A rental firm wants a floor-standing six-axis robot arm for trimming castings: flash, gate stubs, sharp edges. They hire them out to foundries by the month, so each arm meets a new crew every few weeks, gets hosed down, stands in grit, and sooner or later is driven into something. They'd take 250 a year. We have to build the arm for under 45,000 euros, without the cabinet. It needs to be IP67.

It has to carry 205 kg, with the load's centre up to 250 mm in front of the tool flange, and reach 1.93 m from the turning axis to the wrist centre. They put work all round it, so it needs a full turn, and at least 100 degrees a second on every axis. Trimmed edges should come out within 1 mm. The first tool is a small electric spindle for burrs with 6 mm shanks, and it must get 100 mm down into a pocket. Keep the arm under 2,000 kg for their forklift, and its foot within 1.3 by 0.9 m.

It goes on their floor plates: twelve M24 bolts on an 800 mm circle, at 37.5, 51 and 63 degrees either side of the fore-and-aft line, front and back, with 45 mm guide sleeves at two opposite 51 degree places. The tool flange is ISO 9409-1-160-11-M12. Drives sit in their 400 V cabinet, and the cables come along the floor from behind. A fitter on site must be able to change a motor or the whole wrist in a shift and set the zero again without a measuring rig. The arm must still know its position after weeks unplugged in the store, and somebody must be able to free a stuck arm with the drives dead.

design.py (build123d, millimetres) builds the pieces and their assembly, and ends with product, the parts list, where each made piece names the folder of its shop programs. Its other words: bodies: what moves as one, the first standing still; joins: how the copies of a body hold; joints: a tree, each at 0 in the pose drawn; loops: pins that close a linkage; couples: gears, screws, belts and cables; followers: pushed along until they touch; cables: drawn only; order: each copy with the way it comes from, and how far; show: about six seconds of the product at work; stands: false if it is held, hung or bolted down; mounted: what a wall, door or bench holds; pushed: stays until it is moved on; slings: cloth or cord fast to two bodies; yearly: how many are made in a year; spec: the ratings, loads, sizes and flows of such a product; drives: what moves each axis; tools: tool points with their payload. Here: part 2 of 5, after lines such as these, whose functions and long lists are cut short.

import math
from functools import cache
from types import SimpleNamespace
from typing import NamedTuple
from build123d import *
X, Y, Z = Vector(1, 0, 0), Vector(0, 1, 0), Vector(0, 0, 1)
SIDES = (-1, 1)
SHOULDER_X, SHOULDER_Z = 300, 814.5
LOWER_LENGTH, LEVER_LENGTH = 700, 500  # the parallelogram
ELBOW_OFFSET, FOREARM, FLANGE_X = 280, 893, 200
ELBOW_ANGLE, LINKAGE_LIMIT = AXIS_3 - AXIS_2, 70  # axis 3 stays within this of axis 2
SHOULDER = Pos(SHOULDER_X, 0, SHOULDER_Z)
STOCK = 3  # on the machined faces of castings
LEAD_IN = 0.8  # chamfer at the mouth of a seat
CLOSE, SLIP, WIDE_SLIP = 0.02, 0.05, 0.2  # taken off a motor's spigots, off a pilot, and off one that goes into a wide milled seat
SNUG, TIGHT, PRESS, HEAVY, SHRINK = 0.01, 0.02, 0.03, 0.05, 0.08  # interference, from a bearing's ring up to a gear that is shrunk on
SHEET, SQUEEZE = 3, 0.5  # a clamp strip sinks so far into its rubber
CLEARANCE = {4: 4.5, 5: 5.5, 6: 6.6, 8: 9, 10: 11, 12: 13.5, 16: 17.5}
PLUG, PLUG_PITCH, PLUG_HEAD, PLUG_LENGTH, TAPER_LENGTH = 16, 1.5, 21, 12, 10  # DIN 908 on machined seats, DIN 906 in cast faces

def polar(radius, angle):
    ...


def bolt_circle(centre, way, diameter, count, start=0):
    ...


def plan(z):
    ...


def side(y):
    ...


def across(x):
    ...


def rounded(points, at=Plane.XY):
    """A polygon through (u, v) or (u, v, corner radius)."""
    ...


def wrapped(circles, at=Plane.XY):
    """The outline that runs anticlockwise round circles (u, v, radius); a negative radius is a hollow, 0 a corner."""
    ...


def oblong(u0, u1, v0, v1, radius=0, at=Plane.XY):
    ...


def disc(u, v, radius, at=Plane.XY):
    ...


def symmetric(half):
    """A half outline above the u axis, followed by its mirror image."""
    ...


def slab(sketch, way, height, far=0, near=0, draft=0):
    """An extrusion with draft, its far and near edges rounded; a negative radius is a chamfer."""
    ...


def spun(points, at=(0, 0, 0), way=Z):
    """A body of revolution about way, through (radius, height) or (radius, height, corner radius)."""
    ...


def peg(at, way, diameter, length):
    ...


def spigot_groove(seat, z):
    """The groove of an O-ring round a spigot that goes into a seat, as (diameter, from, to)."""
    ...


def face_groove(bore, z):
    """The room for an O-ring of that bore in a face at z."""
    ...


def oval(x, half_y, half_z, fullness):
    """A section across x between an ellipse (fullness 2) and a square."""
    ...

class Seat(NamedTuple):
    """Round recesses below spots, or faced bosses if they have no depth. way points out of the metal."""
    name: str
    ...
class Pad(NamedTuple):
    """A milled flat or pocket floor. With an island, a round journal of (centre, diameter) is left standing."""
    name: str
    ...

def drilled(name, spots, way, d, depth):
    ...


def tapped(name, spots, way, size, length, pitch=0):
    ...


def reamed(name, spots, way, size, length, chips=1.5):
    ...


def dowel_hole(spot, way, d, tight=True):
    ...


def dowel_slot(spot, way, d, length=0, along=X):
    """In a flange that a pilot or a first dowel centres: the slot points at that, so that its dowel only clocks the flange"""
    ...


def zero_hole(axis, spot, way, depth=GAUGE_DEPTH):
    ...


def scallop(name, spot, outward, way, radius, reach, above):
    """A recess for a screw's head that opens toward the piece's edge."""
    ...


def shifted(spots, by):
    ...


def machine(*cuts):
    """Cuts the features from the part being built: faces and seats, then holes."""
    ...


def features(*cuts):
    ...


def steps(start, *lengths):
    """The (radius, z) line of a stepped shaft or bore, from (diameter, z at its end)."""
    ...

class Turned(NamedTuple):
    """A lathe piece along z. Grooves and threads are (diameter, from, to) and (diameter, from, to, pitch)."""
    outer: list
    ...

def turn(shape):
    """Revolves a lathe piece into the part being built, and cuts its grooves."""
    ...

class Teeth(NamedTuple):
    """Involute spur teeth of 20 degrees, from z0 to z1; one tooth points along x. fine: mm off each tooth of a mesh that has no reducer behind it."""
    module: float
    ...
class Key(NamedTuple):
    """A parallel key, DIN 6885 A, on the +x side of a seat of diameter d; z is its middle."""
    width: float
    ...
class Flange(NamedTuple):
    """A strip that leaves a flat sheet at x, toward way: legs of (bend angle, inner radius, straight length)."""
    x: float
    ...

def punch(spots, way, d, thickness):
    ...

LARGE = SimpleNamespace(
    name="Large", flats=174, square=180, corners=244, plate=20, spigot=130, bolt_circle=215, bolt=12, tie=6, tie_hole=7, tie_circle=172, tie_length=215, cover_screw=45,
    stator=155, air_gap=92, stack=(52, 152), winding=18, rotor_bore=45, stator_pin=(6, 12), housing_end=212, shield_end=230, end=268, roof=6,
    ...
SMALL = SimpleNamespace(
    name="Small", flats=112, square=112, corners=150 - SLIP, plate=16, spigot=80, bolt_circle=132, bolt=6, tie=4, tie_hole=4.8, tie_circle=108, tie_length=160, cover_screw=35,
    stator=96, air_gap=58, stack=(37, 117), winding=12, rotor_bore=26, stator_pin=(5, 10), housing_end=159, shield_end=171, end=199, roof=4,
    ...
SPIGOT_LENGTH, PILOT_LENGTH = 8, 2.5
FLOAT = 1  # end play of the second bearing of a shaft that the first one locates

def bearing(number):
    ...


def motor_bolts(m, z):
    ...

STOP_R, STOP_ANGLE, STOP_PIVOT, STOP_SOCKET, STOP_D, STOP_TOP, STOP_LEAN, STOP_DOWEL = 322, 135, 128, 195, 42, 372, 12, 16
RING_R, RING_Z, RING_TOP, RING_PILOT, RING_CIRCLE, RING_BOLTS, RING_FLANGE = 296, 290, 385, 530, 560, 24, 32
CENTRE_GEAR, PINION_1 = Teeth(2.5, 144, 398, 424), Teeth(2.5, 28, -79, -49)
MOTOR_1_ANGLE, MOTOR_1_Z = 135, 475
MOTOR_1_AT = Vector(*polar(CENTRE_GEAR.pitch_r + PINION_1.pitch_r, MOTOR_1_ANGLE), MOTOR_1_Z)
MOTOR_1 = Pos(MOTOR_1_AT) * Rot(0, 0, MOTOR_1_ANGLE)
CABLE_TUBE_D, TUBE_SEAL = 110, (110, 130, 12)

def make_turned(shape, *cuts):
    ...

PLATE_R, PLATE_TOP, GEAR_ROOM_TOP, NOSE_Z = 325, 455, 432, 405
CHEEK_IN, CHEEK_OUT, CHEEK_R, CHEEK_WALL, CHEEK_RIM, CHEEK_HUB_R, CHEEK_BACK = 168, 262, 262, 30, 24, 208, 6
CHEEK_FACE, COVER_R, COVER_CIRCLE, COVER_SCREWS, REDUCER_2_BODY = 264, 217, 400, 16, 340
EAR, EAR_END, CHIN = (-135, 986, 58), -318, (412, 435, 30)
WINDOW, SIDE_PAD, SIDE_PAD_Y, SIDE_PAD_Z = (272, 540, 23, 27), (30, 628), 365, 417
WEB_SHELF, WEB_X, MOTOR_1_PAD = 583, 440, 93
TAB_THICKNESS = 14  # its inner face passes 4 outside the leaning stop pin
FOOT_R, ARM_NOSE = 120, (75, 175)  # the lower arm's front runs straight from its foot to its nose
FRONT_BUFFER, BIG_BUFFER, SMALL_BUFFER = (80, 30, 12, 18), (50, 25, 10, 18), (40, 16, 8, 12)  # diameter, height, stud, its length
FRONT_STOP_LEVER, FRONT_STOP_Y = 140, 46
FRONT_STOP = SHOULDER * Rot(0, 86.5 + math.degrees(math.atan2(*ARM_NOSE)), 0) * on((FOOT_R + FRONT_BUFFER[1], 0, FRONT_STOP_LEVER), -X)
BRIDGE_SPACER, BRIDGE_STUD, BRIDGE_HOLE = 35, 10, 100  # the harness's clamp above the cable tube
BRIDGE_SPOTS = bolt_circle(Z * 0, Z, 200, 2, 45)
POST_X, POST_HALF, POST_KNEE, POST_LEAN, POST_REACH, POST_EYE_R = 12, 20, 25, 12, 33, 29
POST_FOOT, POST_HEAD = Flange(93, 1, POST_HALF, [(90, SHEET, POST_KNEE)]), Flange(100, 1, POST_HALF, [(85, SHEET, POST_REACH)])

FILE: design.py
POST_FOOT_AT, POST_TURN = Pos(POST_X, 0, 0) * Rot(0, 0, 90), Pos(POST_KNEE, 0, 0) * Rot(0, 0, -POST_LEAN)
POST_HEAD_AT = POST_FOOT_AT * POST_FOOT.fold(SHEET)[1].offset(-SHEET).location * POST_TURN
POST_EYE = POST_HEAD_AT * POST_HEAD.fold(SHEET)[1].location * Pos(POST_REACH, 0, 0) * Rot(0, 0, 180)
ZERO_R = 226  # a gauge pin through each cheek enters the lower arm or the crank
ZERO_3 = side(0).from_local_coords(polar(ZERO_R, 190))  # that of axis 3 passes below the ribs of the right cheek
# At -43.5 degrees a heel under the lower arm stands plumb and meets a polyurethane block. Drive and weight put 57 kN on it; it takes 1.6 kJ in 35 of stroke, where full speed brings 1.25
BACK_STOP_ANGLE, BACK_STOP_LEVER, BACK_STOP_Y = -43.5, 245, 126
BACK_BUFFER, BACK_BUFFER_PLATE, BACK_BUFFER_SPOTS = (120, 68, 80), 10, [X * (s * 30) for s in SIDES]  # long, wide, high
BACK_STOP = SHOULDER * Location(Plane((BACK_BUFFER[2], BACK_STOP_Y, -BACK_STOP_LEVER), x_dir=Z, z_dir=-X))
FRONT_SLOPE = math.degrees(math.atan2(SHOULDER_Z - CHIN[1], SHOULDER_X - CHIN[0]) - math.asin((CHEEK_R - CHIN[2]) / math.hypot(SHOULDER_Z - CHIN[1], SHOULDER_X - CHIN[0])))
FRONT_WAY = Vector(polar(1, FRONT_SLOPE - 90)[0], 0, polar(1, FRONT_SLOPE - 90)[1])
FRONT = Plane(Vector(CHIN[0], 0, CHIN[1]) + FRONT_WAY * CHIN[2], x_dir=FRONT_WAY.cross(Y), z_dir=FRONT_WAY)  # the frame's slanted front; x runs up it
STRIP_HALF, STRIP_WIDTH = 160, 24
STRIP_SPOTS = [Vector(0, y * (STRIP_HALF - 16), 0) for y in (-1, -1 / 3, 1 / 3, 1)]
ROLLER_SPOTS = [Vector(348, s * 160, NOSE_Z) for s in SIDES]


def shoulder_at(y):
    return Vector(SHOULDER_X, y, SHOULDER_Z)


def cheek_outline(s, inset, y):
    """The right cheek (s = -1) has the ear, the left one a lobe."""
    back = [(*EAR[:2], EAR[2] - inset), (CHEEK_BACK - 200, 665, -200 - inset)] if s < 0 else [(62, 900, 56 - inset)]
    return wrapped([(CHEEK_BACK + 30, CHIN[1], CHIN[2] - inset), (*CHIN[:2], CHIN[2] - inset), (SHOULDER_X, SHOULDER_Z, CHEEK_R - inset), *back], side(y))


def cheek(s):
    inner = s * CHEEK_IN
    with BuildPart() as body:
        add(slab(cheek_outline(s, 0, inner), Y * s, CHEEK_OUT - CHEEK_IN, far=24, near=-3))
        pocket = cheek_outline(s, CHEEK_RIM, inner - s) - disc(SHOULDER_X, SHOULDER_Z, CHEEK_HUB_R, side(inner - s))
        add(slab(pocket.face(), Y * s, CHEEK_OUT - CHEEK_IN - CHEEK_WALL + 1, far=-5), mode=Mode.SUBTRACT)
        if s < 0:  # two ribs spread from the ear to the hub
            add([slab(wrapped([(*EAR[:2], 9), (SHOULDER_X - 150, SHOULDER_Z + rise, 9)], side(s * (CHEEK_OUT - CHEEK_WALL + 1))), Y, 52, far=3, draft=2) for rise in (120, -50)])
        add(slab(rounded([(CHEEK_BACK + 20, PLATE_TOP - 20), (CHEEK_BACK + 20, PLATE_TOP + 34), (CHEEK_BACK + 0.5, PLATE_TOP + 34), (CHEEK_BACK, PLATE_TOP - 0.5, 28), (CHEEK_BACK - 34, PLATE_TOP - 1),
                          (CHEEK_BACK - 34, PLATE_TOP - 20)], side(inner + s * 4)), Y * s, CHEEK_OUT - CHEEK_IN - 24))  # the back runs out into the plate
        add(peg(shoulder_at(s * (CHEEK_OUT - 30)), Y * s, 2 * COVER_R, CHEEK_FACE + STOCK - CHEEK_OUT + 30))
        add(spun([(0, CHEEK_IN - 1), (REDUCER_2_BODY / 2 + 5, CHEEK_IN - 1), (REDUCER_2_BODY / 2 + 5, CHEEK_FACE - 44), (REDUCER_2_BODY / 2 - STOCK, CHEEK_FACE - 34),
                  (REDUCER_2_BODY / 2 - STOCK, CHEEK_FACE + 10), (0, CHEEK_FACE + 10)], shoulder_at(0), Y * s), mode=Mode.SUBTRACT)
        x, z, reach, r = WINDOW
        extrude(wrapped([(x - reach, z, r), (x + reach, z, r)], side(inner)), CHEEK_OUT, dir=Y * s, mode=Mode.SUBTRACT)
        add(slab(wrapped([(x - reach, z, r + 7), (x + reach, z, r + 7)], side(s * (CHEEK_OUT + 1))), -Y * s, 9, draft=42), mode=Mode.SUBTRACT)
        add(slab(oblong(SIDE_PAD[0] - 20, SIDE_PAD[0] + 24, SIDE_PAD[1] - 24, SIDE_PAD[1] + 24, 7, side(s * (CHEEK_OUT - 22))), Y * s, 28, far=3))
        if s < 0:
            add(spun([(0, 0), (46, 0), (40, 34, 8), (26, 36, 5), (25, -EAR_END - CHEEK_OUT + 20), (0, -EAR_END - CHEEK_OUT + 20)], (EAR[0], 20 - CHEEK_OUT, EAR[1]), -Y))
            extrude(wrapped([(532, 872, 15), (525, 900, 15)], side(45 - CHEEK_OUT)), 50, mode=Mode.SUBTRACT)
    return body.part


def motor_1_pad(grow=0, z=0):
    return MOTOR_1 * oblong(-MOTOR_1_PAD - grow, MOTOR_1_PAD + grow, -MOTOR_1_PAD - grow, MOTOR_1_PAD + grow, 18, plan(z))


@cache
def cast_frame():
    motor = MOTOR_1_AT.X, MOTOR_1_AT.Y
    with BuildPart() as casting:
        add(spun([(0, RING_TOP - STOCK), (RING_R, RING_TOP - STOCK), (RING_R, RING_TOP + 4), (PLATE_R - 4, RING_TOP + 4), (PLATE_R, RING_TOP + 9), (PLATE_R - 3, PLATE_TOP, 22), (76, PLATE_TOP),
                  (71, PLATE_TOP + 3 + STOCK), (0, PLATE_TOP + 3 + STOCK)]))
        add(slab(rounded(symmetric([(-215, 220), (-125, SIDE_PAD_Y, 25), (150, SIDE_PAD_Y, 25), (215, 220)]), plan(SIDE_PAD_Z - 25)), Z, 50, far=9, near=3))
        add(slab(rounded([(-24, SIDE_PAD_Z - 20), (-17, 295, 6), (39, 295, 6), (46, SIDE_PAD_Z - 20)], side(-SIDE_PAD_Y)), Y, TAB_THICKNESS, far=2, near=2))  # carries the zero hole of axis 1
        add([cheek(s) for s in SIDES])
        top = FRONT.from_local_coords((120, 0))
        extrude(rounded([(200, NOSE_Z), (CHIN[0] + CHIN[2] * math.tan(math.radians(FRONT_SLOPE / 2)), NOSE_Z, CHIN[2]), (top.X, top.Z, 10), (WEB_X + 28, WEB_SHELF, 4), (WEB_X - 28, WEB_SHELF, 4),
                         (WEB_X - 28, WEB_SHELF - 28, 5), (WEB_X + 4, WEB_SHELF - 48, 15), (WEB_X - 22, PLATE_TOP - 2, 20), (200, PLATE_TOP - 2)], side(0)), CHEEK_IN + 8, both=True)
        add(spun([(RING_R + 2, RING_TOP), (RING_R + 18, RING_TOP), (RING_R + 17, GEAR_ROOM_TOP - 15), (RING_R + 10, GEAR_ROOM_TOP - 8), (RING_R + 3, GEAR_ROOM_TOP - 15)]), mode=Mode.SUBTRACT)  # drip groove
        add(Rot(0, 0, STOP_ANGLE - 180) * slab(oblong(RING_R + 6, STOP_R + 18, -18, 18, 5, plan(STOP_TOP - 24)), Z, GEAR_ROOM_TOP + 20 - STOP_TOP, near=3))
        anvil, low = BACK_STOP.position.X, BACK_STOP.position.Z - BACK_BUFFER[0] / 2 - 3
        top = low + BACK_BUFFER[0]
        add(slab(rounded([(anvil, low, 3), (WEB_X + 10, low - 12), (WEB_X + 24, WEB_SHELF - 4), (WEB_X - 14, top - 20, 6), (anvil, top, 3)], side(BACK_STOP_Y - 38)), Y, CHEEK_IN - BACK_STOP_Y + 44))
        extrude(oblong(anvil, anvil + CHEEK_RIM, low, top, 3, side(CHEEK_IN)), CHEEK_OUT - CHEEK_IN - CHEEK_WALL + 2, dir=Y)  # ties it to the cheek's wall and hub
        extrude(rounded([(anvil + 30, low + 20, 10), (WEB_X + 8, low + 17, 10), (WEB_X + 8, top - 62, 12), (anvil + 30, top - 42, 10)], side(BACK_STOP_Y - 38)), CHEEK_IN - BACK_STOP_Y + 50, dir=Y, mode=Mode.SUBTRACT)
        shelf = [(FRONT_STOP * Pos(0, v, z)).position for v, z in ((FRONT_STOP_Y, -30), (FRONT_STOP_Y, 0), (-FRONT_STOP_Y, 0))]
        extrude(rounded([*[(p.X, p.Z, 4) for p in shelf], (WEB_X + 22, WEB_SHELF - 2), (WEB_X - 22, WEB_SHELF - 20)], side(0)), 2 * FRONT_STOP_Y, both=True)
        add(slab(motor_1_pad(z=-40), Z, 40 + STOCK))
        add(spun([(0, RING_TOP - 10), (RING_PILOT / 2 - STOCK, RING_TOP - 10), (RING_PILOT / 2 - STOCK, RING_TOP + 26), (RING_PILOT / 2 - 13, RING_TOP + 36), (CENTRE_GEAR.tip_d / 2 + 10, GEAR_ROOM_TOP),
                  (CABLE_TUBE_D / 2 + 4, GEAR_ROOM_TOP), (CABLE_TUBE_D / 2 + 4, MOTOR_1_Z), (0, MOTOR_1_Z)]), mode=Mode.SUBTRACT)
        add(spun([(0, RING_TOP), (45, RING_TOP), (45, GEAR_ROOM_TOP + 6), (LARGE.spigot / 2 - STOCK, GEAR_ROOM_TOP + 20), (LARGE.spigot / 2 - STOCK, MOTOR_1_Z + 10), (0, MOTOR_1_Z + 10)], (*motor, 0)), mode=Mode.SUBTRACT)
    return casting.part


def cheek_cuts(s, name):
    at = [shoulder_at(s * CHEEK_FACE)]
    return [Seat(f"{name} cheek face", at, Y * s, 2 * COVER_R + 2), Seat(f"{name} reducer seat", at, Y * s, REDUCER_2_BODY, 40, True),
            tapped(f"{name} cover threads", bolt_circle(at[0], Y * s, COVER_CIRCLE, COVER_SCREWS, 180 / COVER_SCREWS), Y * s, 12, 26),
            tapped(f"{name} fork pocket threads", [Vector(x, s * SIDE_PAD_Y, SIDE_PAD_Z) for x in (-85, 110)], Y * s, 24, 32),
            drilled(f"{name} bracket hole", [Vector(SIDE_PAD[0] + 10, s * (CHEEK_OUT + 6), SIDE_PAD[1])], Y * s, 11, CHEEK_WALL + 7),
            drilled(f"{name} clamping holes", [Vector(x, s * CHEEK_OUT, 495) for x in (70, 395)], Y * s, 7, CHEEK_WALL + 1)]


FRAME_CUTS = features(
    Seat("reducer face", [Z * RING_TOP], -Z, 2 * RING_R + 2), Seat("reducer pilot", [Z * RING_TOP], -Z, RING_PILOT, 6, True),
    Pad("motor pad", motor_1_pad(2), Z), Seat("motor seat", [MOTOR_1_AT], Z, LARGE.spigot, 12, True),
    Seat("seal boss", [Z * (PLATE_TOP + 3)], Z, 148), Seat("seal seat", [Z * (PLATE_TOP + 3)], Z, TUBE_SEAL[1], TUBE_SEAL[2], True),
    *cheek_cuts(-1, "right"), *cheek_cuts(1, "left"),
    drilled("fixture holes", [Vector(x, s * (SIDE_PAD_Y - 22), SIDE_PAD_Z + 25) for x in (-50, 75) for s in SIDES], Z, 13, 51),
    drilled("drain holes", [Vector(340, s * 110, PLATE_TOP - 2) for s in SIDES], Z, 9, PLATE_TOP - NOSE_Z),
    tapped("reducer threads", bolt_circle(Z * RING_TOP, -Z, RING_CIRCLE, RING_BOLTS, 180 / RING_BOLTS), -Z, 12, 27),
    tapped("motor threads", [(MOTOR_1 * Pos(p)).position for p in motor_bolts(LARGE, 0)], Z, 12, 24),
    tapped("oil plug", [Vector(-120, -95, PLATE_TOP)], Z, PLUG, PLATE_TOP - GEAR_ROOM_TOP + 4, PLUG_PITCH),
    drilled("ear cap hole", [Vector(EAR[0], EAR_END, EAR[1])], -Y, 24, 20),
    tapped("front buffer threads", [FRONT_STOP.position + Y * (s * FRONT_STOP_Y) for s in SIDES], FRONT_STOP.z_axis.direction, FRONT_BUFFER[2], FRONT_BUFFER[3] + 3),
    tapped("bridge threads", shifted(BRIDGE_SPOTS, Z * PLATE_TOP), Z, 8, BRIDGE_STUD + 3), dowel_hole(Vector(RING_CIRCLE / 2, 0, RING_TOP), -Z, 12),
    zero_hole(1, Vector(0, -SIDE_PAD_Y, 320), -Y, TAB_THICKNESS + 1), zero_hole(2, shoulder_at(CHEEK_OUT) + Z * ZERO_R, Y, CHEEK_WALL + 1), zero_hole(3, shoulder_at(-CHEEK_OUT) + ZERO_3, -Y, CHEEK_WALL + 1),
    tapped("back buffer threads", [(BACK_STOP * Pos(p)).position for p in BACK_BUFFER_SPOTS], -X, 10, 18), tapped("roller threads", ROLLER_SPOTS, -Z, 6, 14))


def make_frame():
    with BuildPart() as part:
        add(cast_frame())
        machine(*FRAME_CUTS.values())
    return part.part


def bridge_outline():
    ends, ring = [(p.X, p.Y, 13) for p in BRIDGE_SPOTS], (0, 0, BRIDGE_HOLE / 2 + 14)
    return wrapped([ends[0], ring, ends[1], ring]) + POST_FOOT_AT * flap_outline(0, POST_FOOT)


def post_outline():
    """From the post's knee up to its second bend."""
    return flap_outline(0, POST_HEAD) + disc(0, 0, POST_HALF)

def make_harness_bridge():
    eye = Plane(POST_EYE)
    with BuildPart() as part:
        extrude(bridge_outline(), SHEET)
        extrude(POST_HEAD_AT * post_outline(), SHEET)
        for at, flange in ((POST_FOOT_AT, POST_FOOT), (POST_HEAD_AT, POST_HEAD)):
            extrude(at * flange.fold(SHEET)[0], POST_HALF, both=True)
        extrude(disc(0, 0, POST_EYE_R, eye), -SHEET)
        punch(BRIDGE_SPOTS, -Z, CLEARANCE[8], SHEET)
        punch([Z * 0], -Z, BRIDGE_HOLE, SHEET)
        punch([eye.origin], eye.z_dir, EYE_D, SHEET)
    return part.part


def make_ear_cap():
    with BuildPart() as part:
        ribs = [point for z in (-14, -10, -6) for point in ((11.5, z), (13, z + 3), (11.5, z + 3))]
        revolve(rounded([(8, 0), (8, -14), *ribs, (11.5, 0), (23, 0), (23, 7, 4), (0, 7), (0, 0)], Plane.XZ), Axis.Z)
    return part.part


# ---------------------------------------------------------------- axes 2 and 3: z = 0 is the cheek's face, +z outward
OUTPUT_Y, OUTPUT_PILOT, OUTPUT_CIRCLE, OUTPUT_BOLTS, OUTPUT_GRIP = 158, 120, 220, 12, 76
REDUCER_2_FLANGE, REDUCER_2_PILOT, REDUCER_2_RATIO = 12, 300, 185
COVER_RIM, COVER_CROWN, COVER_SEAT, COVER_UNDER, COVER_SCALLOP = 38, 46, 38, 18, 27
CASE_SEAL, OUTPUT_SEALS = 360, (250, 140)  # bores of O-rings; those of the output lie on both sides of its bolts
COVER_PLUGS = [Vector(*polar(168, a), COVER_CROWN - 2) for a in (94, 156, 266)]
DRIVE_2, DRIVE_3 = (Location(Plane(shoulder_at(s * CHEEK_FACE), x_dir=-X * s, z_dir=Y * s)) for s in (1, -1))
MOTOR_2, MOTOR_3 = (drive * Pos(0, 0, COVER_SEAT) for drive in (DRIVE_2, DRIVE_3))


def cover_circle(z):
    return bolt_circle(Z * z, Z, COVER_CIRCLE, COVER_SCREWS, 180 / COVER_SCREWS)


def make_reducer_2_case():
    with BuildPart() as part:
        turn(Turned(steps(CHEEK_IN - CHEEK_FACE + 2, (REDUCER_2_BODY - SLIP, 0), (2 * COVER_R, REDUCER_2_FLANGE), (REDUCER_2_PILOT - CLOSE, REDUCER_2_FLANGE + 3)),
                    steps(CHEEK_IN - CHEEK_FACE + 2, (284, -60), (264, -40), (284, REDUCER_2_FLANGE + 3)), edge=1))
        punch(cover_circle(0), -Z, CLEARANCE[12], REDUCER_2_FLANGE)
        add(face_groove(CASE_SEAL, REDUCER_2_FLANGE), mode=Mode.SUBTRACT)
        extrude([wrapped([(0.8 * p.X, 0.8 * p.Y, 6), (p.X, p.Y, 6)], plan(REDUCER_2_FLANGE - 6)) for p in COVER_PLUGS], 10, mode=Mode.SUBTRACT)  # oil ways under the plugs
    return part.part


def make_reducer_2_output():
    face = OUTPUT_Y - CHEEK_FACE
    with BuildPart() as part:
        turn(Turned(steps(face - 5, (OUTPUT_PILOT - SLIP, face), (283.9, -60.05), (263.9, -39.95), (283.9, 10)), edge=1))
        add(peg(Z * 11, -Z, 37, 62), mode=Mode.SUBTRACT)
        spots = bolt_circle(Z * 10, Z, OUTPUT_CIRCLE, OUTPUT_BOLTS, 15)
        punch(spots, Z, CLEARANCE[16], 10 - face)
        add([peg(p, -Z, 26, 10 - face - OUTPUT_GRIP) for p in spots], mode=Mode.SUBTRACT)
        add([face_groove(bore, face) for bore in OUTPUT_SEALS], mode=Mode.SUBTRACT)
        machine(dowel_slot(Vector(OUTPUT_CIRCLE / 2, 0, face), -Z, 12))
    return part.part


@cache
def cast_shoulder_cover():
    under = REDUCER_2_FLANGE - STOCK
    with BuildPart() as casting:
        revolve(rounded([(LARGE.spigot / 2 - STOCK, COVER_UNDER), (REDUCER_2_PILOT / 2 - STOCK - 1, COVER_UNDER, 3), (REDUCER_2_PILOT / 2 - STOCK, under), (COVER_R + 0.3, under), (COVER_R - 1, COVER_RIM, 7),
                         (150, COVER_CROWN, 100), (129, COVER_CROWN, 3), (127, COVER_SEAT + 2), (LARGE.spigot / 2 - STOCK + 1, COVER_SEAT + 2)], Plane.XZ), Axis.Z)
        add([slab(disc(p.X, p.Y, 19, plan(COVER_RIM - 2)), Z, 11, far=1.5, draft=8) for p in COVER_PLUGS])
    return casting.part


SHOULDER_COVER_CUTS = features(
    Seat("joint face", [Z * REDUCER_2_FLANGE], -Z, 2 * COVER_R + 4), Seat("pilot", [Z * REDUCER_2_FLANGE], -Z, REDUCER_2_PILOT, 4, True),
    Seat("motor seat", [Z * COVER_UNDER], -Z, LARGE.spigot, COVER_SEAT - COVER_UNDER + STOCK, True),
    Seat("motor face", [Z * COVER_SEAT], Z, 250), Seat("motor lead-in", [Z * COVER_SEAT], Z, LARGE.spigot, 2 * LEAD_IN, True),
    Seat("plug seats", COVER_PLUGS, Z, PLUG_HEAD + 3),
    *[scallop(f"scallop {k + 1}", p, Vector(p.X, p.Y).normalized(), Z, 12, 16, COVER_CROWN - COVER_SCALLOP) for k, p in enumerate(cover_circle(COVER_SCALLOP))],
    drilled("screw holes", cover_circle(COVER_SCALLOP), Z, CLEARANCE[12], COVER_SCALLOP - REDUCER_2_FLANGE + 1),
    tapped("motor threads", motor_bolts(LARGE, COVER_SEAT), Z, 12, COVER_SEAT - COVER_UNDER + 4),
    *[tapped(name, spots, Z, PLUG, COVER_CROWN - REDUCER_2_FLANGE + 2, PLUG_PITCH) for name, spots in (("plug threads", COVER_PLUGS[:2]), ("drain thread", COVER_PLUGS[2:]))])


def make_shoulder_cover():
    with BuildPart() as part:
        add(cast_shoulder_cover())
        machine(*SHOULDER_COVER_CUTS.values())
    return part.part


# ---------------------------------------------------------------- lower arm: z from the shoulder to the elbow
ARM_HALF, ARM_WALL, ARM_EDGE, ARM_EYE = 140, 19, 20, 66
FORK_HALF, EAR_FACE, FOOT_Y = 90, 143, -96
BOLT_BOSS_R, BOLT_BOSS = 16, 5  # bosses in the arm's room keep the reducer's bolt holes blind, since oil reaches them
CRANK_BEARING, CRANK_SPACER = bearing("61926-2RS"), 20
ELBOW_BEARING, ELBOW_SEAT_Y, ELBOW_SEAL = bearing("33012"), 101, (60, 80, 8)
GUARD_AT, GUARD_SLOPE, GUARD_PAD_X = (200, 237), 34, 208
GUARD_SCREW, LUG_X, LUG_Z = 26, -70, 472
BUFFER_X, BUFFER_Y = -65, 57  # the buffers of axis 3 face the crank's ears when the forearm falls, and the lever's webs when it rises
ARM_DRAINS = [(0, 0, 50, -20), (0, 0, 50, 40), (*ARM_NOSE, 100, 80)]  # x and z of a round, y, and the lean at which the hole lies lowest
GUARD_TAB, GUARD_EAR = Flange(0, -1, 58, [(90 - GUARD_SLOPE, SHEET, GUARD_SCREW + 16)]), Flange(-ARM_HALF - 2 * SHEET, 1, 75, [(90, SHEET, 52)])
TAB_PLANE, EAR_PLANE = GUARD_TAB.fold(SHEET)[1], GUARD_EAR.fold(SHEET)[1]
GUARD_ON_ARM = Location(Plane((GUARD_PAD_X + SHEET, 0, GUARD_AT[1]), x_dir=Z, z_dir=X)) * TAB_PLANE.location.inverse()
GUARD_EARS, EAR_SPOTS = [Pos(-118, 0, 0) * Rot(0, 0, -90 * s) for s in SIDES], [Vector(26, s * 14, 0) for s in SIDES]
BACK_HOLLOW, WINDOW_Y, WINDOW_Z = (-450, 440, 400), 60, 115  # the back runs straight from the foot to this hollow; the harness enters by a window in it
BACK_WAY = Rot(0, -math.degrees(math.atan2(BACK_HOLLOW[1], BACK_HOLLOW[0]) + math.acos((FOOT_R + BACK_HOLLOW[2]) / math.hypot(*BACK_HOLLOW[:2]))), 0).x_axis.direction
ARM_BACK = Plane(((FOOT_R - WINDOW_Z * BACK_WAY.Z) / BACK_WAY.X, WINDOW_Y, WINDOW_Z), x_dir=Y, z_dir=BACK_WAY)
HARNESS_SPOTS = [Vector(u * 22, v * 78, 0) for u in SIDES for v in SIDES]
CROWN = [(110, 170, 40), (200, 203, 75), (340, 194, 85), (450, 168, 80), (520, 136, 65), (570, 98, 40)]  # height, front, half width less 25


def arm_outline(inset, y):
    return wrapped([(0, 0, FOOT_R - inset), (*ARM_NOSE, FOOT_R - inset), (-550, 215, 740 - inset), (0, LOWER_LENGTH, ARM_EYE - inset), (*BACK_HOLLOW[:2], -BACK_HOLLOW[2] - inset)], side(y))


def output_threads(s):
    return tapped("reducer threads", bolt_circle(Y * (s * OUTPUT_Y), Y * s, OUTPUT_CIRCLE, OUTPUT_BOLTS, 15), Y * s, 16, 28)


@cache
def cast_lower_arm():
    seat_end = FOOT_Y + 2 * CRANK_BEARING.width + CRANK_SPACER
    slope = Plane((GUARD_AT[0], 0, GUARD_AT[1]), x_dir=(polar(1, GUARD_SLOPE)[0], 0, -polar(1, GUARD_SLOPE)[1]), z_dir=(polar(1, GUARD_SLOPE)[1], 0, polar(1, GUARD_SLOPE)[0]))
    with BuildPart() as room:
        add(slab(arm_outline(ARM_WALL, ARM_WALL - ARM_HALF), Y, 2 * (ARM_HALF - ARM_WALL), far=8, near=8))
        extrude(rounded([(FOOT_Y + ARM_WALL, -500), (FOOT_Y + ARM_WALL, -25), (-ARM_HALF, 60), (-ARM_HALF, -500)], Plane(slope.origin, x_dir=Y, z_dir=slope.x_dir)), 500, both=True, mode=Mode.SUBTRACT)
        add(peg(Y * -ARM_HALF, Y, CRANK_BEARING.outside + 44, ARM_HALF + seat_end + 22), mode=Mode.SUBTRACT)
        extrude(oblong(-150, 250, 590, 800, at=side(0)), ARM_HALF, both=True, mode=Mode.SUBTRACT)
        add([slab(disc(p.X, p.Z, BOLT_BOSS_R, side(ARM_HALF - ARM_WALL)), -Y, BOLT_BOSS, draft=30) for p in output_threads(1).spots if arm_outline(ARM_WALL, OUTPUT_Y).is_inside(p)], mode=Mode.SUBTRACT)
    with BuildPart() as casting:
        add(slab(arm_outline(0, -ARM_HALF), Y, 2 * ARM_HALF, far=ARM_EDGE, near=ARM_EDGE))
        loft([Plane.XY.offset(z) * Pos(front - 40, 0) * Rot(0, -90, 0) * oval(0, half + 25, 40, 3) for z, front, half in CROWN])
        add(slab(oblong(-60, 60, GUARD_AT[1] - 4, GUARD_AT[1] + 48, 8, across(GUARD_PAD_X - 28)), X, 28))
        for s in SIDES:
            add(slab(rounded([(-30, LUG_Z - 40), (-30, LUG_Z + 75), (LUG_X, LUG_Z + 18, 6), (LUG_X, LUG_Z - 18, 6)], side(s * 84)), Y * s, ARM_HALF - 92, far=3, near=3))
            extrude(rounded([(-34, LUG_Z - 52), (-34, LUG_Z + 27), (BUFFER_X, LUG_Z + 27, 2), (BUFFER_X, LUG_Z - 28, 2)], side(s * (BUFFER_Y - 27))), 58, dir=Y * s)
            add(spun([(0, FORK_HALF), (56, FORK_HALF), (56, EAR_FACE + STOCK, 2), (0, EAR_FACE + STOCK)], Z * LOWER_LENGTH, Y * s))
        add(spun([(0, 112), (FOOT_R - 10, 100), (146, 116, 6), (146, OUTPUT_Y + STOCK, 2), (0, OUTPUT_Y + STOCK)], way=Y))
        extrude(rounded([(FOOT_Y + 2, -500), (FOOT_Y + 2, -50, 20), (-ARM_HALF - 10, 0), (-ARM_HALF - 10, -500)], Plane(slope.origin, x_dir=Y, z_dir=slope.x_dir)), 500, both=True, mode=Mode.SUBTRACT)
        add(peg(Y * (FOOT_Y - STOCK), Y, CRANK_BEARING.outside + 40, 10))
        heel, tip = Rot(0, -BACK_STOP_ANGLE, 0), -BACK_STOP_LEVER - BACK_BUFFER[0] / 2
        add(heel * slab(rounded([(0, -90), (0, tip, 4), (-24, tip, 8), (-30, -90)], side(BACK_STOP_Y - BACK_BUFFER[1] / 2)), Y, OUTPUT_Y - 2 - BACK_STOP_Y + BACK_BUFFER[1] / 2, far=2, near=2))
        add(heel * slab(rounded([(-4, -90), (-4, tip + 4), (-26, tip + 8, 10), (-128, -60), (-80, -60)], side(BACK_STOP_Y - 16)), Y, 38, far=3, near=3))
        add(room.part, mode=Mode.SUBTRACT)
        extrude(rounded([(-120, 500), (-30, 505, 20), (10, 566, 40), (160, 590), (160, 800), (-120, 800)], side(0)), FORK_HALF, both=True, mode=Mode.SUBTRACT)
        extrude(oblong(WINDOW_Y - 40, WINDOW_Y + 40, WINDOW_Z - 65, WINDOW_Z + 65, 30, across(-150)), 105, mode=Mode.SUBTRACT)
        add(spun([(0, -110), (CRANK_BEARING.outside / 2 - STOCK, -110), (CRANK_BEARING.outside / 2 - STOCK, seat_end - STOCK), (CRANK_BEARING.relief / 2, seat_end - STOCK), (CRANK_BEARING.relief / 2, seat_end + 8, 3),
                  (0, seat_end + 8)], way=Y), mode=Mode.SUBTRACT)  # a wall shuts the crank's bearings off from the arm's open room
        add(peg(Y * 90, Y, OUTPUT_PILOT - 16, 80), mode=Mode.SUBTRACT)
        add(peg((0, -160, LOWER_LENGTH), Y, ELBOW_SEAL[1] - 2 * STOCK, 320), mode=Mode.SUBTRACT)
    return casting.part


def ear_cuts(s, name):
    at = [Vector(0, s * EAR_FACE, LOWER_LENGTH)]
    return [Seat(f"{name} ear face", at, Y * s, 114), Seat(f"{name} bearing seat", at, Y * s, ELBOW_BEARING.seat, EAR_FACE - ELBOW_SEAT_Y, True),
            Seat(f"{name} seal seat", [Vector(0, s * ELBOW_SEAT_Y, LOWER_LENGTH)], Y * s, ELBOW_SEAL[1], ELBOW_SEAT_Y - FORK_HALF + 1, True)]


def arm_drain(k, x, z, y, lean):
    way = Rot(0, 90 - lean, 0).x_axis.direction
    return drilled(f"drain {k + 1}", [Vector(x, y, z) + way * FOOT_R], way, 16, ARM_WALL + 2)


ARM_CLAMPING = [(150, 130), (20, 190), (-8, 455)]
LOWER_ARM_CUTS = features(
    Seat("reducer face", [Y * OUTPUT_Y], Y, 296), Seat("reducer pilot", [Y * OUTPUT_Y], Y, OUTPUT_PILOT, 7, True),
    Seat("crank side", [Y * FOOT_Y], -Y, CRANK_BEARING.outside + 42), Seat("crank bearing seat", [Y * FOOT_Y], -Y, CRANK_BEARING.seat, 2 * CRANK_BEARING.width + CRANK_SPACER + FLOAT, True),
    *ear_cuts(-1, "right"), *ear_cuts(1, "left"), output_threads(1),
    drilled("left clamping holes", [Vector(x, ARM_HALF, z) for x, z in ARM_CLAMPING], Y, 7, ARM_WALL + 3),
    drilled("right clamping holes", [Vector(x, FOOT_Y + 2 if z < GUARD_AT[1] else -ARM_HALF, z) for x, z in ARM_CLAMPING], -Y, 7, ARM_WALL + 8),
    tapped("buffer threads", [Vector(BUFFER_X, s * BUFFER_Y, LUG_Z) for s in SIDES], -X, BIG_BUFFER[2], BIG_BUFFER[3] + 3),
    *[arm_drain(k, *drain) for k, drain in enumerate(ARM_DRAINS)], dowel_hole(Vector(OUTPUT_CIRCLE / 2, OUTPUT_Y, 0), Y, 12), zero_hole(2, Vector(0, ARM_HALF, ZERO_R), Y),
    *[tapped(f"{name} guard ear threads", [(GUARD_ON_ARM * ear * EAR_PLANE.location * Pos(p - Z * SHEET)).position for p in EAR_SPOTS], Y * s, 6, 11) for s, name, ear in zip(SIDES, ("right", "left"), GUARD_EARS)],
    tapped("harness plate threads", [ARM_BACK.from_local_coords(p) for p in HARNESS_SPOTS], ARM_BACK.z_dir, 6, 11),
    tapped("guard threads", [Vector(GUARD_PAD_X, s * 40, GUARD_AT[1] + GUARD_SCREW) for s in (-1, 0, 1)], X, 8, 16))


def make_lower_arm():
    with BuildPart() as part:
        add(cast_lower_arm())
        machine(*LOWER_ARM_CUTS.values())
    return part.part


# ---------------------------------------------------------------- crank and rod
ROD_DEPTH, ROD_WIDTH, ROD_EYE, ROD_EYE_HALF, ROD_GAP = 85, 50, 60, 28, 32
THRUST_FACE, THRUST_D = 30, 76  # bosses in the forks, faced square to the pin's seat
ROD_BEARING = bearing("BS2-2210-2RS")  # it aligns itself by 30 arcmin, and bears 108 kN at rest, where the rod gives 64 at most
CRANK_R, CRANK_IN, CRANK_EYE, CRANK_FORK, LEVER_HALF = 146, -108, 58, 60, 80
PIN_HEAD, PIN_HEAD_LENGTH, PIN_RECESS, PIN_SCREW_R = 78, 5, 12, 32
JOURNAL_END = FOOT_Y + 2 * CRANK_BEARING.width + CRANK_SPACER


def rod_sweep(up):
    """Room for the rod in a fork at (-LEVER_LENGTH, 0), over the whole play of the linkage; up: the side that the rod is on."""
    r, (u, v) = ROD_EYE + 5, polar(330, 85 - LINKAGE_LIMIT)
    waist = ROD_DEPTH / 2 + 6
    nose = [(-LEVER_LENGTH, 0, waist), (u - LEVER_LENGTH, up * v, waist), (-LEVER_LENGTH - u, up * v, waist)]
    return [disc(-LEVER_LENGTH, 0, r, side(0)), wrapped(nose[::up], side(0))]


def thrust_bosses():
    """Their sloping flanks lead the rod's rings in."""
    return [spun([(0, THRUST_FACE - STOCK), (33, THRUST_FACE - STOCK), (41, ROD_GAP + 0.5), (0, ROD_GAP + 0.5)], X * -LEVER_LENGTH, Y * s) for s in SIDES]


def fork_cuts(half, name):
    """Seat of a rod pin: bored in line through both ears, with a recess for its head and a face for each thrust ring."""
    at = Vector(-LEVER_LENGTH, -half, 0)
    return [Seat(f"{name} head recess", [at], -Y, PIN_HEAD + 2, PIN_RECESS), Seat(f"{name} seat", [at + Y * PIN_RECESS], -Y, ROD_BEARING.bore, 2 * half - PIN_RECESS + 1, True),
            *[Seat(f"{ear} thrust face", [Vector(-LEVER_LENGTH, s * THRUST_FACE, 0)], -Y * s, THRUST_D) for s, ear in ((-1, "right"), (1, "left"))],
            tapped(f"{name} lock screw", [at + Vector(polar(PIN_SCREW_R, 45)[0], PIN_RECESS, polar(PIN_SCREW_R, 45)[1])], -Y, 6, 21)]


@cache
def cast_crank():
    """A deep rib runs from the hub's plate to the fork, in the rod's plane. 11000 N m at the linkage's limit give 145 MPa at most, and tilt the pin by 17 arcmin."""
    with BuildPart() as casting:
        extrude(wrapped([(0, 0, CRANK_R), (-340, 424, -370), (-LEVER_LENGTH, 0, CRANK_EYE), (-280, -50, 80)], side(0)), OUTPUT_Y + 10, both=True)
        extrude(rounded([(170, 2 - OUTPUT_Y), (170, CRANK_IN), (-100, CRANK_IN, 40), (-400, CRANK_FORK, 60), (-580, CRANK_FORK), (-580, ROD_GAP), (-425, ROD_GAP, 8), (-425, -ROD_GAP, 8),
                         (-580, -ROD_GAP), (-580, -CRANK_FORK), (-435, -CRANK_FORK, 25), (-275, 2 - OUTPUT_Y, 120)]), 200, both=True, mode=Mode.INTERSECT)
        extrude(rounded([(0, -CRANK_R), (-130, -78), (-440, 84), (0, 200)], side(CRANK_IN)), 200, dir=Y, mode=Mode.SUBTRACT)  # room for the lower arm
        extrude(rounded([(-300, 80), (-338, 29, 20), (-440, 84)], side(0)), 200, both=True, mode=Mode.SUBTRACT)
        extrude(rounded([(-150, -160), (-165, -112, 10), (-335, -20, 20), (-335, -160)], side(CRANK_IN)), 200, dir=Y, mode=Mode.SUBTRACT)
        for sweep in rod_sweep(1):
            extrude(sweep, ROD_GAP, both=True, mode=Mode.SUBTRACT)
        extrude(rod_sweep(1)[1] & oblong(-362, -300, -CRANK_R, CRANK_R, at=side(0)), CRANK_FORK, dir=Y, mode=Mode.SUBTRACT)  # blunts the left ear
        add(thrust_bosses())
        add(peg(Y * (-OUTPUT_Y - STOCK), Y, 2 * CRANK_R - 6, 10))
        add(peg(Y * (CRANK_IN - 1), Y, CRANK_BEARING.shoulder, FOOT_Y - CRANK_IN + 1 + STOCK))
        add(peg(Y * CRANK_IN, Y, CRANK_BEARING.bore + 2 * STOCK, JOURNAL_END - CRANK_IN - 1))
        add(peg(Y * -170, Y, 90, 170), mode=Mode.SUBTRACT)
        add(peg((-LEVER_LENGTH, -70, 0), Y, ROD_BEARING.bore - 2 * STOCK, 140), mode=Mode.SUBTRACT)
    return casting.part


CRANK_CUTS = features(
    Seat("reducer face", [Y * -OUTPUT_Y], -Y, 2 * CRANK_R), Seat("reducer pilot", [Y * -OUTPUT_Y], -Y, OUTPUT_PILOT, 7, True),
    Pad("journal", disc(0, 0, CRANK_BEARING.shoulder / 2 + 2, side(FOOT_Y)), Y, JOURNAL_END - FOOT_Y, (Y * FOOT_Y, CRANK_BEARING.journal)),
    *fork_cuts(CRANK_FORK, "pin"), output_threads(-1), dowel_hole(Vector(OUTPUT_CIRCLE / 2, -OUTPUT_Y, 0), -Y, 12), zero_hole(3, ZERO_3 + Y * (2 - OUTPUT_Y), -Y),
    drilled("clamping holes", [Vector(x, 2 - OUTPUT_Y, z) for x, z in ((-160, 40), (-225, 28), (-235, -100))], -Y, 9, OUTPUT_Y + CRANK_IN))


def make_crank():
    with BuildPart() as part:
        add(cast_crank())
        machine(*CRANK_CUTS.values())
    return part.part


@cache
def rod_half():
    with BuildPart() as half:
        neck = ROD_DEPTH / 2 + 60
        rise = math.sqrt((ROD_EYE + 60) ** 2 - neck ** 2) + 0.5
        add(slab(wrapped([(0, 0, ROD_EYE), (neck, rise, -60), (neck, LOWER_LENGTH - rise, -60), (0, LOWER_LENGTH, ROD_EYE), (-neck, LOWER_LENGTH - rise, -60), (-neck, rise, -60)], side(0)), Y, ROD_WIDTH / 2, far=6, draft=2))
        add(slab(wrapped([(0, 108, 25), (0, LOWER_LENGTH - 108, 25)], side(ROD_WIDTH / 2 + 1)), -Y, 16, far=7, draft=15), mode=Mode.SUBTRACT)
        add([slab(disc(0, z, ROD_EYE - 5, side(ROD_WIDTH / 2 - 2)), Y, ROD_EYE_HALF + 4 - ROD_WIDTH / 2, draft=5) for z in (0, LOWER_LENGTH)])
        add([slab(disc(0, z, ROD_BEARING.outside / 2 - STOCK - 1, side(0)), Y, 40, draft=-2) for z in (0, LOWER_LENGTH)], mode=Mode.SUBTRACT)
    return half.part


@cache
def cast_rod():
    with BuildPart() as casting:
        add(rod_half())
        mirror(about=Plane.XZ)
    return casting.part


ROD_CUTS = features(*[Seat(f"{name} faces", [Vector(0, s * ROD_EYE_HALF, z) for z in (0, LOWER_LENGTH)], Y * s, 2 * ROD_EYE - 8) for s, name in ((-1, "right"), (1, "left"))],
                    Seat("bearing seats", [Vector(0, -ROD_EYE_HALF, z) for z in (0, LOWER_LENGTH)], -Y, ROD_BEARING.seat, 2 * ROD_EYE_HALF + 1, True),
                    drilled("clamping holes", [Vector(0, 15 - ROD_WIDTH / 2, z) for z in (110, LOWER_LENGTH - 110)], -Y, 7, ROD_WIDTH - 29))


def make_rod():
    with BuildPart() as part:
        add(cast_rod())
        machine(*ROD_CUTS.values())
    return part.part


def rod_pin_shape(half):
    """z = 0 is the middle of the fork; the head is at +z."""
    return Turned(steps(2 - half, (ROD_BEARING.bore + PRESS, half - PIN_RECESS), (PIN_HEAD, half - PIN_RECESS + PIN_HEAD_LENGTH)), edge=1)


def rod_pin_cuts(half):
    top = half - PIN_RECESS + PIN_HEAD_LENGTH
    return features(tapped("puller thread", [Z * top], Z, 16, 24), drilled("lock screw hole", [Vector(*polar(PIN_SCREW_R, 45), top)], Z, CLEARANCE[6], PIN_HEAD_LENGTH + 1))


def make_rod_pin(half):
    return make_turned(rod_pin_shape(half), *rod_pin_cuts(half).values())


# The eye covers keep the thrust rings by their collars, and the first cover is the shoulder that the bearing is pressed against.
THRUST_RING = Turned(steps(ROD_BEARING.width / 2, (ROD_BEARING.shoulder + 7, ROD_BEARING.width / 2 + 1.7), (ROD_BEARING.shoulder + 3, THRUST_FACE - SLIP)), steps(ROD_BEARING.width / 2, (ROD_BEARING.bore + 0.1, THRUST_FACE - SLIP)))
EYE_COVER = Turned(steps(ROD_BEARING.width / 2, (ROD_BEARING.seat + SHRINK, ROD_EYE_HALF)), steps(ROD_BEARING.width / 2, (ROD_BEARING.relief, ROD_BEARING.width / 2 + 2), (ROD_BEARING.shoulder + 3.4, ROD_EYE_HALF)))
CRANK_SPACER_RING = Turned(steps(0, (CRANK_BEARING.outside - 0.1, CRANK_SPACER)), steps(0, (CRANK_BEARING.relief, CRANK_SPACER)))


def make_thrust_ring():
    return make_turned(THRUST_RING)


def make_eye_cover():
    return make_turned(EYE_COVER)


def make_crank_bearing_spacer():
    return make_turned(CRANK_SPACER_RING)


# ---------------------------------------------------------------- elbow: z along the axis, from the middle but for the caps)
LUG_FACE, STUB_SEAT, STUB_THREAD, NUT_WIDTH = 86, 46, 24, 11
NUT_Y = ELBOW_SEAT_Y + ELBOW_BEARING.width
STUB = Turned(steps(10, (STUB_THREAD, STUB_SEAT), (ELBOW_BEARING.bore - 0.03, LUG_FACE), (ELBOW_BEARING.journal, NUT_Y - 4))
              + steps(NUT_Y, (ELBOW_BEARING.bore, NUT_Y + NUT_WIDTH + 2), (42, NUT_Y + NUT_WIDTH + 16)), edge=1,
              grooves=[(STUB_THREAD - 4.5, STUB_SEAT - 6, STUB_SEAT), (ELBOW_BEARING.bore - 3, NUT_Y - 4, NUT_Y)],
              threads=[(STUB_THREAD, 10, STUB_SEAT - 6, 3), (ELBOW_BEARING.bore, NUT_Y + NUT_WIDTH + 2, NUT_Y, 2)])
STUB_FLATS = [Pad(f"flat {k + 1}", oblong(min(s * 18, s * 32), max(s * 18, s * 32), -25, 25, at=plan(NUT_Y + NUT_WIDTH + 4)), Z, 13) for k, s in enumerate(SIDES)]
# The cap is pressed in until its flange lies on the ear; its skirt, with an O-ring, goes round the nut.
CAP_Y, CAP_D, CAP_FLANGE = NUT_Y + 3, 102, 4
CAP_RING_Y = (CAP_Y + EAR_FACE) / 2
ELBOW_CAP = Turned([*steps(CAP_Y, (ELBOW_BEARING.seat + SHRINK, EAR_FACE), (CAP_D, EAR_FACE + CAP_FLANGE)), (33, EAR_FACE + CAP_FLANGE), (31, 160), (28, 163)], [], edge=1,
                   grooves=[spigot_groove(ELBOW_BEARING.seat, CAP_RING_Y)])
ELBOW_CAP_ROOM = features(Seat("nut room", [Z * CAP_Y], -Z, 84, EAR_FACE - CAP_Y), Seat("stub room", [Z * CAP_Y], -Z, 52, 27))


def make_stub_shaft():
    return make_turned(STUB, *STUB_FLATS)


def make_elbow_cap():
    return make_turned(ELBOW_CAP, *ELBOW_CAP_ROOM.values())


# ---------------------------------------------------------------- arm housing: x forward from the elbow; ARM_AXIS has its z along axis 4
ARM_AXIS = Location(Plane((0, 0, ELBOW_OFFSET), x_dir=Y, z_dir=X))
BARREL_R, BARREL_END, LEVER_EYE, WEB_WALL, ELBOW_LUG = 122, 135, 62, 20, 96
WAIST_WALL, WAIST_X, WAIST_TAPER = 38, (-295, -230), 72  # the lever's webs swell inward at its waist, where the rod bends it most
CASE_R, CASE_FRONT, CASE_FLOOR, CASE_SPLIT, CASE_RIM, CASE_MARGIN = 162, -238, -260, -320, 18, 42
FRONT_BEARING, REAR_BEARING, FRONT_SEAT_X, REAR_SEAT_X = bearing("32028"), bearing("32926"), 62, -230
FRONT_SEAL, REAR_SEAL = (180, 210, 15), (100, 125, 12)
MOTOR_4_X, HOSE_PAD_X, HOSE_Y, HOSE_Z, HOSE_SCREWS = -236, 106, 30, 130, 40

# Three spur stages; z is the housing's x, but for PINION_4 it counts from the motor's face. Their meshes have 0.15, 0.10 and 0.09 of play, of which runout takes up to 0.06 and 15 K of warmth 0.02:
# 0.15 / 138 + 0.10 / 85 / 5.41 + 0.09 / 63.75 / 27.1 = 1.36 mrad, or 4.7 arcmin at the tube. With the last mesh set to 0.05 at its tightest place, 2.2 to 3.7 are left.
TUBE_GEAR, SLOW_PINION = Teeth(3, 92, -303, -267, 0.075), Teeth(3, 17, -305, -265, 0.075)
SLOW_WHEEL, FAST_PINION = Teeth(2, 85, -336, -312, 0.05), Teeth(2, 17, -338, -310, 0.05)
FAST_WHEEL, PINION_4 = Teeth(1.5, 85, -283, -265, 0.045), Teeth(1.5, 17, -48, -28, 0.045)
TRAIN_HEADINGS, PINION_4_NECK = (20, -42, -125), 19
SLOW_AT = Vector(*polar(TUBE_GEAR.pitch_r + SLOW_PINION.pitch_r, TRAIN_HEADINGS[0]))
FAST_AT = SLOW_AT + Vector(*polar(SLOW_WHEEL.pitch_r + FAST_PINION.pitch_r, TRAIN_HEADINGS[1]))
MOTOR_4_AT = FAST_AT + Vector(*polar(FAST_WHEEL.pitch_r + PINION_4.pitch_r, TRAIN_HEADINGS[2]))
SLOW_BEARING, FAST_BEARING, TRAIN_FRONT, TRAIN_REAR = bearing("NJ206 C3"), bearing("6204"), -262, -340
# The slow shaft's bearings sit in two eccentric sleeves, whose throw points at the fast shaft, so that turning them changes the last mesh alone:
# 10 degrees take up 0.045 of its play. A spindle through the hollow shaft turns both as one, from outside the closed case, and its nut then clamps the rear one
SLEEVE_D, SLEEVE_WIDTH, SLEEVE_FLOOR, SLEEVE_THROW, SLEEVE_PLAY = 76, 20.5, 5, 0.4, 0.3
SETTER_D, SETTER_END, SETTER_FLAT, SETTER_THREAD, SETTER_NUT = 15, 12, 4.2, 8, 8  # body, ends, their flat from the axis, thread, and the nut's height
SLEEVE_AT = SLOW_AT + Vector(*polar(SLEEVE_THROW, TRAIN_HEADINGS[1]))
SLOW_KEY, FAST_KEY, TUBE_KEY = Key(10, 8, 22, 5, 36, -325), Key(8, 7, 18, 4, 25, -273), Key(14, 9, 36, 5.5, 120, -283)


def arm_at(x, u=0, v=0):
    return Vector(x, u, ELBOW_OFFSET + v)


def case_outline(inset, x):
    circles = [(0, 0, CASE_R), (MOTOR_4_AT.X, MOTOR_4_AT.Y, 84), *[(FAST_AT.X, FAST_AT.Y + s * 18, 86) for s in SIDES], (SLOW_AT.X, SLOW_AT.Y, 108)]
    return wrapped([(u, ELBOW_OFFSET + v, r - inset) for u, v, r in circles], across(x))


CASE_LINE, CASE_GRIP = case_outline(CASE_RIM / 2, CASE_SPLIT).outer_wire(), 26
CASE_SCREWS, CASE_DOWELS, CASE_DOWEL, CASE_DOWEL_LENGTH = [CASE_LINE @ (k / 12) for k in range(12)], [CASE_LINE @ (k / 24) for k in (5, 17)], 8, 30


MOTOR_4 = ARM_AXIS * Pos(MOTOR_4_AT.X, MOTOR_4_AT.Y, MOTOR_4_X)


def motor_4_pad(half, z):
    """One corner is drawn back from the barrel."""
    return MOTOR_4 * rounded([(-half, -half, 22), (half, -half, 22), (half, half, 22), (13 - half, half, 12), (-half, 15, 22)], plan(z))


def drain_lump(x):
    return disc(-118, ELBOW_OFFSET - 108, 42, across(x))

@cache
def cast_arm_housing():
    web, waist = LEVER_HALF - WEB_WALL, LEVER_HALF - WAIST_WALL
    with BuildPart() as room:
        extrude(rounded([(-385, -80), (-75, -80), (-75, 20, 20), (-40, 70, 30), (HOSE_PAD_X - 22, 70, 10), (HOSE_PAD_X - 22, 230), (-222, 230), (-222, 135), (-385, 135)], side(0)), LEVER_HALF, both=True)
        extrude(rounded(symmetric([(HOSE_PAD_X, web), (WAIST_X[1] + WAIST_TAPER, web, 40), (WAIST_X[1], waist, 40), (WAIST_X[0], waist, 40), (WAIST_X[0] - WAIST_TAPER, web, 40), (-LEVER_LENGTH, web)])),
                ELBOW_OFFSET, both=True, mode=Mode.INTERSECT)
    with BuildPart() as casting:
        add(slab(wrapped([(-LEVER_LENGTH, 0, LEVER_EYE), (-200, -185, -200), (0, 0, 65), (HOSE_PAD_X - 25, 75, 25), (HOSE_PAD_X - 12, 205, 12), (-233, 205, 12), (-275, 115, -30)], side(-LEVER_HALF)), Y, 2 * LEVER_HALF, far=8, near=8))
        add(room.part, mode=Mode.SUBTRACT)
        for sweep in rod_sweep(-1) + [oblong(-LEVER_LENGTH, 32 - LEVER_LENGTH, 0, 90, at=side(0))]:
            extrude(sweep, ROD_GAP, both=True, mode=Mode.SUBTRACT)
        add(thrust_bosses())
        extrude(wrapped([(-140, 90, 26), (-36, 97, 26)], side(0)), LEVER_HALF + 1, both=True, mode=Mode.SUBTRACT)
        add(peg(Y * (-LUG_FACE - STOCK), Y, ELBOW_LUG, 2 * (LUG_FACE + STOCK)))
        extrude(wrapped([(0, 0, 47), (HOSE_PAD_X - 28, 80, 6), (-70, 80, 10), (-70, 20, 10)], side(0)) - disc(0, 0, 25, side(0)), STUB_SEAT - 10, both=True, mode=Mode.SUBTRACT)
        add([peg(Y * (s * (STUB_SEAT + STOCK)), Y * s, ELBOW_BEARING.bore - 2 * STOCK, 50) for s in SIDES], mode=Mode.SUBTRACT)
        add(spun([(0, CASE_FLOOR), (BARREL_R + 22, CASE_FLOOR), (BARREL_R + 22, CASE_FRONT - 0.5), (BARREL_R, CASE_FRONT - 0.5, 14), (BARREL_R, 105, 30), (BARREL_R + 2, 112, 6), (BARREL_R + 2, 126, 5),
                  (BARREL_R - 5, 128), (BARREL_R - 5, BARREL_END + STOCK), (0, BARREL_END + STOCK)], arm_at(0), X))
        add(slab(case_outline(0, CASE_SPLIT - STOCK), X, CASE_FRONT - CASE_SPLIT + STOCK, far=14))
        add(slab(drain_lump(CASE_SPLIT - STOCK), X, CASE_FRONT - CASE_SPLIT + STOCK + 12, far=12))
        add(slab(disc(SLEEVE_AT.X, ELBOW_OFFSET + SLEEVE_AT.Y, SLEEVE_D / 2 + 12, across(CASE_FRONT - 1)), X, 9, far=4, draft=10))  # floor of the sleeve's seat
        add(slab(motor_4_pad(60, CASE_FLOOR - MOTOR_4_X), X, MOTOR_4_X + STOCK - CASE_FLOOR))
        add(slab(wrapped([(CASE_FRONT - 2, ELBOW_OFFSET, 24), (-196, ELBOW_OFFSET, 24)], side(-100)), -Y, 38, far=7))
        add(slab(oblong(CASE_FLOOR - 8, CASE_FRONT + 18, -24, 24, 12, plan(ELBOW_OFFSET + 112)), Z, 70, far=7))
        add([slab(disc(x, y, 19, plan(ELBOW_OFFSET + 95)), Z, 45, far=3, draft=4) for x in (-190, 0) for y in (-32, 32)])  # seats for extra equipment
        add(slab(case_outline(CASE_RIM, CASE_SPLIT - 10), X, CASE_FLOOR - CASE_SPLIT + 10, far=3), mode=Mode.SUBTRACT)
        add(spun([(0, CASE_SPLIT), (REAR_BEARING.outside / 2 - STOCK, CASE_SPLIT), (REAR_BEARING.outside / 2 - STOCK, REAR_SEAT_X - STOCK), (REAR_BEARING.relief / 2, REAR_SEAT_X - STOCK), (REAR_BEARING.relief / 2, REAR_SEAT_X + 14),
                  (BARREL_R - 18, REAR_SEAT_X + 40, 20), (BARREL_R - 18, FRONT_SEAT_X - 30, 20), (FRONT_BEARING.relief / 2, FRONT_SEAT_X - 14), (FRONT_BEARING.relief / 2, FRONT_SEAT_X + STOCK),
                  (FRONT_BEARING.outside / 2 - STOCK, FRONT_SEAT_X + STOCK), (FRONT_BEARING.outside / 2 - STOCK, 150), (0, 150)], arm_at(0), X), mode=Mode.SUBTRACT)
        add(peg(arm_at(CASE_FLOOR - 1, MOTOR_4_AT.X, MOTOR_4_AT.Y), X, 50, 40), mode=Mode.SUBTRACT)
        add(peg((-LEVER_LENGTH, -90, 0), Y, ROD_BEARING.bore - 2 * STOCK, 180), mode=Mode.SUBTRACT)
    return casting.part


def train_seats(mouth, inward, way, sleeve_play=0, bearing_play=0):
    """Seats of the slow shaft's sleeve and the fast shaft's bearing, which begins at inward; a relief keeps the floor off its inner ring."""
    fast, depth = [arm_at(mouth, FAST_AT.X, FAST_AT.Y)], FAST_BEARING.width - abs(mouth - inward) + bearing_play
    return [Seat("sleeve seat", [arm_at(mouth, SLEEVE_AT.X, SLEEVE_AT.Y)], way, SLEEVE_D, SLEEVE_WIDTH + sleeve_play, True),
            Seat("fast shaft seat", fast, way, FAST_BEARING.seat, depth, True), Seat("fast shaft relief", fast, way, FAST_BEARING.relief, depth + 1.5)]


HOUSING_CLAMPING = [(-300, 45), (-195, 50), (70, 130)]
ARM_HOUSING_CUTS = features(
    Pad("cover face", case_outline(-CASE_MARGIN, CASE_SPLIT) & oblong(-300, 400, ELBOW_OFFSET - CASE_R - 4, 600, at=across(CASE_SPLIT)), -X),
    Seat("rear bearing seat", [arm_at(CASE_FLOOR)], -X, REAR_BEARING.seat, REAR_SEAT_X - CASE_FLOOR, True), *train_seats(CASE_FLOOR, TRAIN_FRONT, -X, sleeve_play=SLEEVE_PLAY),
    Seat("barrel face", [arm_at(BARREL_END)], X, 2 * BARREL_R), Seat("front bearing seat", [arm_at(BARREL_END)], X, FRONT_BEARING.seat, BARREL_END - FRONT_SEAT_X, True),
    Pad("motor pad", motor_4_pad(60.5, 0), X), Seat("motor seat", [MOTOR_4.position], X, SMALL.spigot, SPIGOT_LENGTH + 1, True),
    *[cut for s, name in ((-1, "right"), (1, "left")) for cut in (
        Seat(f"{name} lug face", [Y * (s * LUG_FACE)], Y * s, ELBOW_LUG + 2), Seat(f"{name} stub seat", [Y * (s * LUG_FACE)], Y * s, ELBOW_BEARING.bore, LUG_FACE - STUB_SEAT, True),
        tapped(f"{name} stub thread", [Y * (s * STUB_SEAT)], Y * s, STUB_THREAD, STUB_SEAT + 1),
        drilled(f"{name} clamping holes", [Vector(x, s * LEVER_HALF, z) for x, z in HOUSING_CLAMPING], Y * s, 7, WAIST_WALL + 1))],
    *fork_cuts(LEVER_HALF, "pin"),
    tapped("cover threads", CASE_SCREWS, -X, 8, 18), reamed("dowel holes", CASE_DOWELS, -X, CASE_DOWEL - TIGHT, CASE_DOWEL_LENGTH / 2 + 1), zero_hole(4, arm_at(119, 0, BARREL_R + 2), Z),
    tapped("motor threads", [(MOTOR_4 * Pos(p)).position for p in motor_bolts(SMALL, 0)], X, SMALL.bolt, 14),
    tapped("equipment threads", [Vector(x, y, ELBOW_OFFSET + 140) for x in (-190, 0) for y in (-32, 32)], Z, 12, 18),
    tapped("hose bracket threads", [Vector(HOSE_PAD_X, HOSE_Y + s * HOSE_SCREWS / 2, HOSE_Z) for s in SIDES], X, 6, 12),
    tapped("filler and drain", [arm_at(CASE_FRONT, 116, 112), arm_at(CASE_FRONT, 108, -116)], X, PLUG, CASE_FRONT - CASE_FLOOR + 3, PLUG_PITCH),
    tapped("oil plug", [Vector(-198, -138, ELBOW_OFFSET)], -Y, PLUG, 48, PLUG_PITCH))


def make_arm_housing():
    with BuildPart() as part:
        add(cast_arm_housing())
        machine(*ARM_HOUSING_CUTS.values())
    return part.part


COVER_CEILING, COVER_BACK, COVER_BOSS, CAP_R, CAP_END, CAP_WALL, CAP_LUG, CAP_CIRCLE = -342, -372, -384, 98, -466, 6, -428, 208
HARNESS_X, HARNESS_HOLE = -428, 38  # the division plugs pass it one after the other
SETTER_SEAT = arm_at(COVER_BACK, SLEEVE_AT.X, SLEEVE_AT.Y)
CAP_SPOTS = [arm_at(COVER_BOSS, *polar(CAP_CIRCLE / 2, a)) for a in (90, 210, 330)]


@cache
def cast_gear_cover():
    face = CASE_SPLIT + STOCK
    with BuildPart() as casting:
        add(slab(case_outline(0, face), -X, face - COVER_BACK, far=24, draft=2))
        add(slab(drain_lump(face), -X, face - COVER_BACK - 6, far=14, draft=2))
        add(slab(disc(0, ELBOW_OFFSET, CAP_R + 24, across(COVER_BACK + 4)), -X, COVER_BACK + 4 - COVER_BOSS, far=4, draft=12))
        add(slab(disc(SETTER_SEAT.Y, SETTER_SEAT.Z, 10, across(COVER_BACK + 1)), -X, STOCK + 1, draft=10))
        add(slab(case_outline(CASE_RIM - 1, face), -X, face - COVER_CEILING, far=3, draft=1.5), mode=Mode.SUBTRACT)
        add(slab(disc(0, ELBOW_OFFSET, REAR_SEAL[0] / 2 + 6, across(COVER_CEILING + 1)), -X, 60, draft=2), mode=Mode.SUBTRACT)
    return casting.part
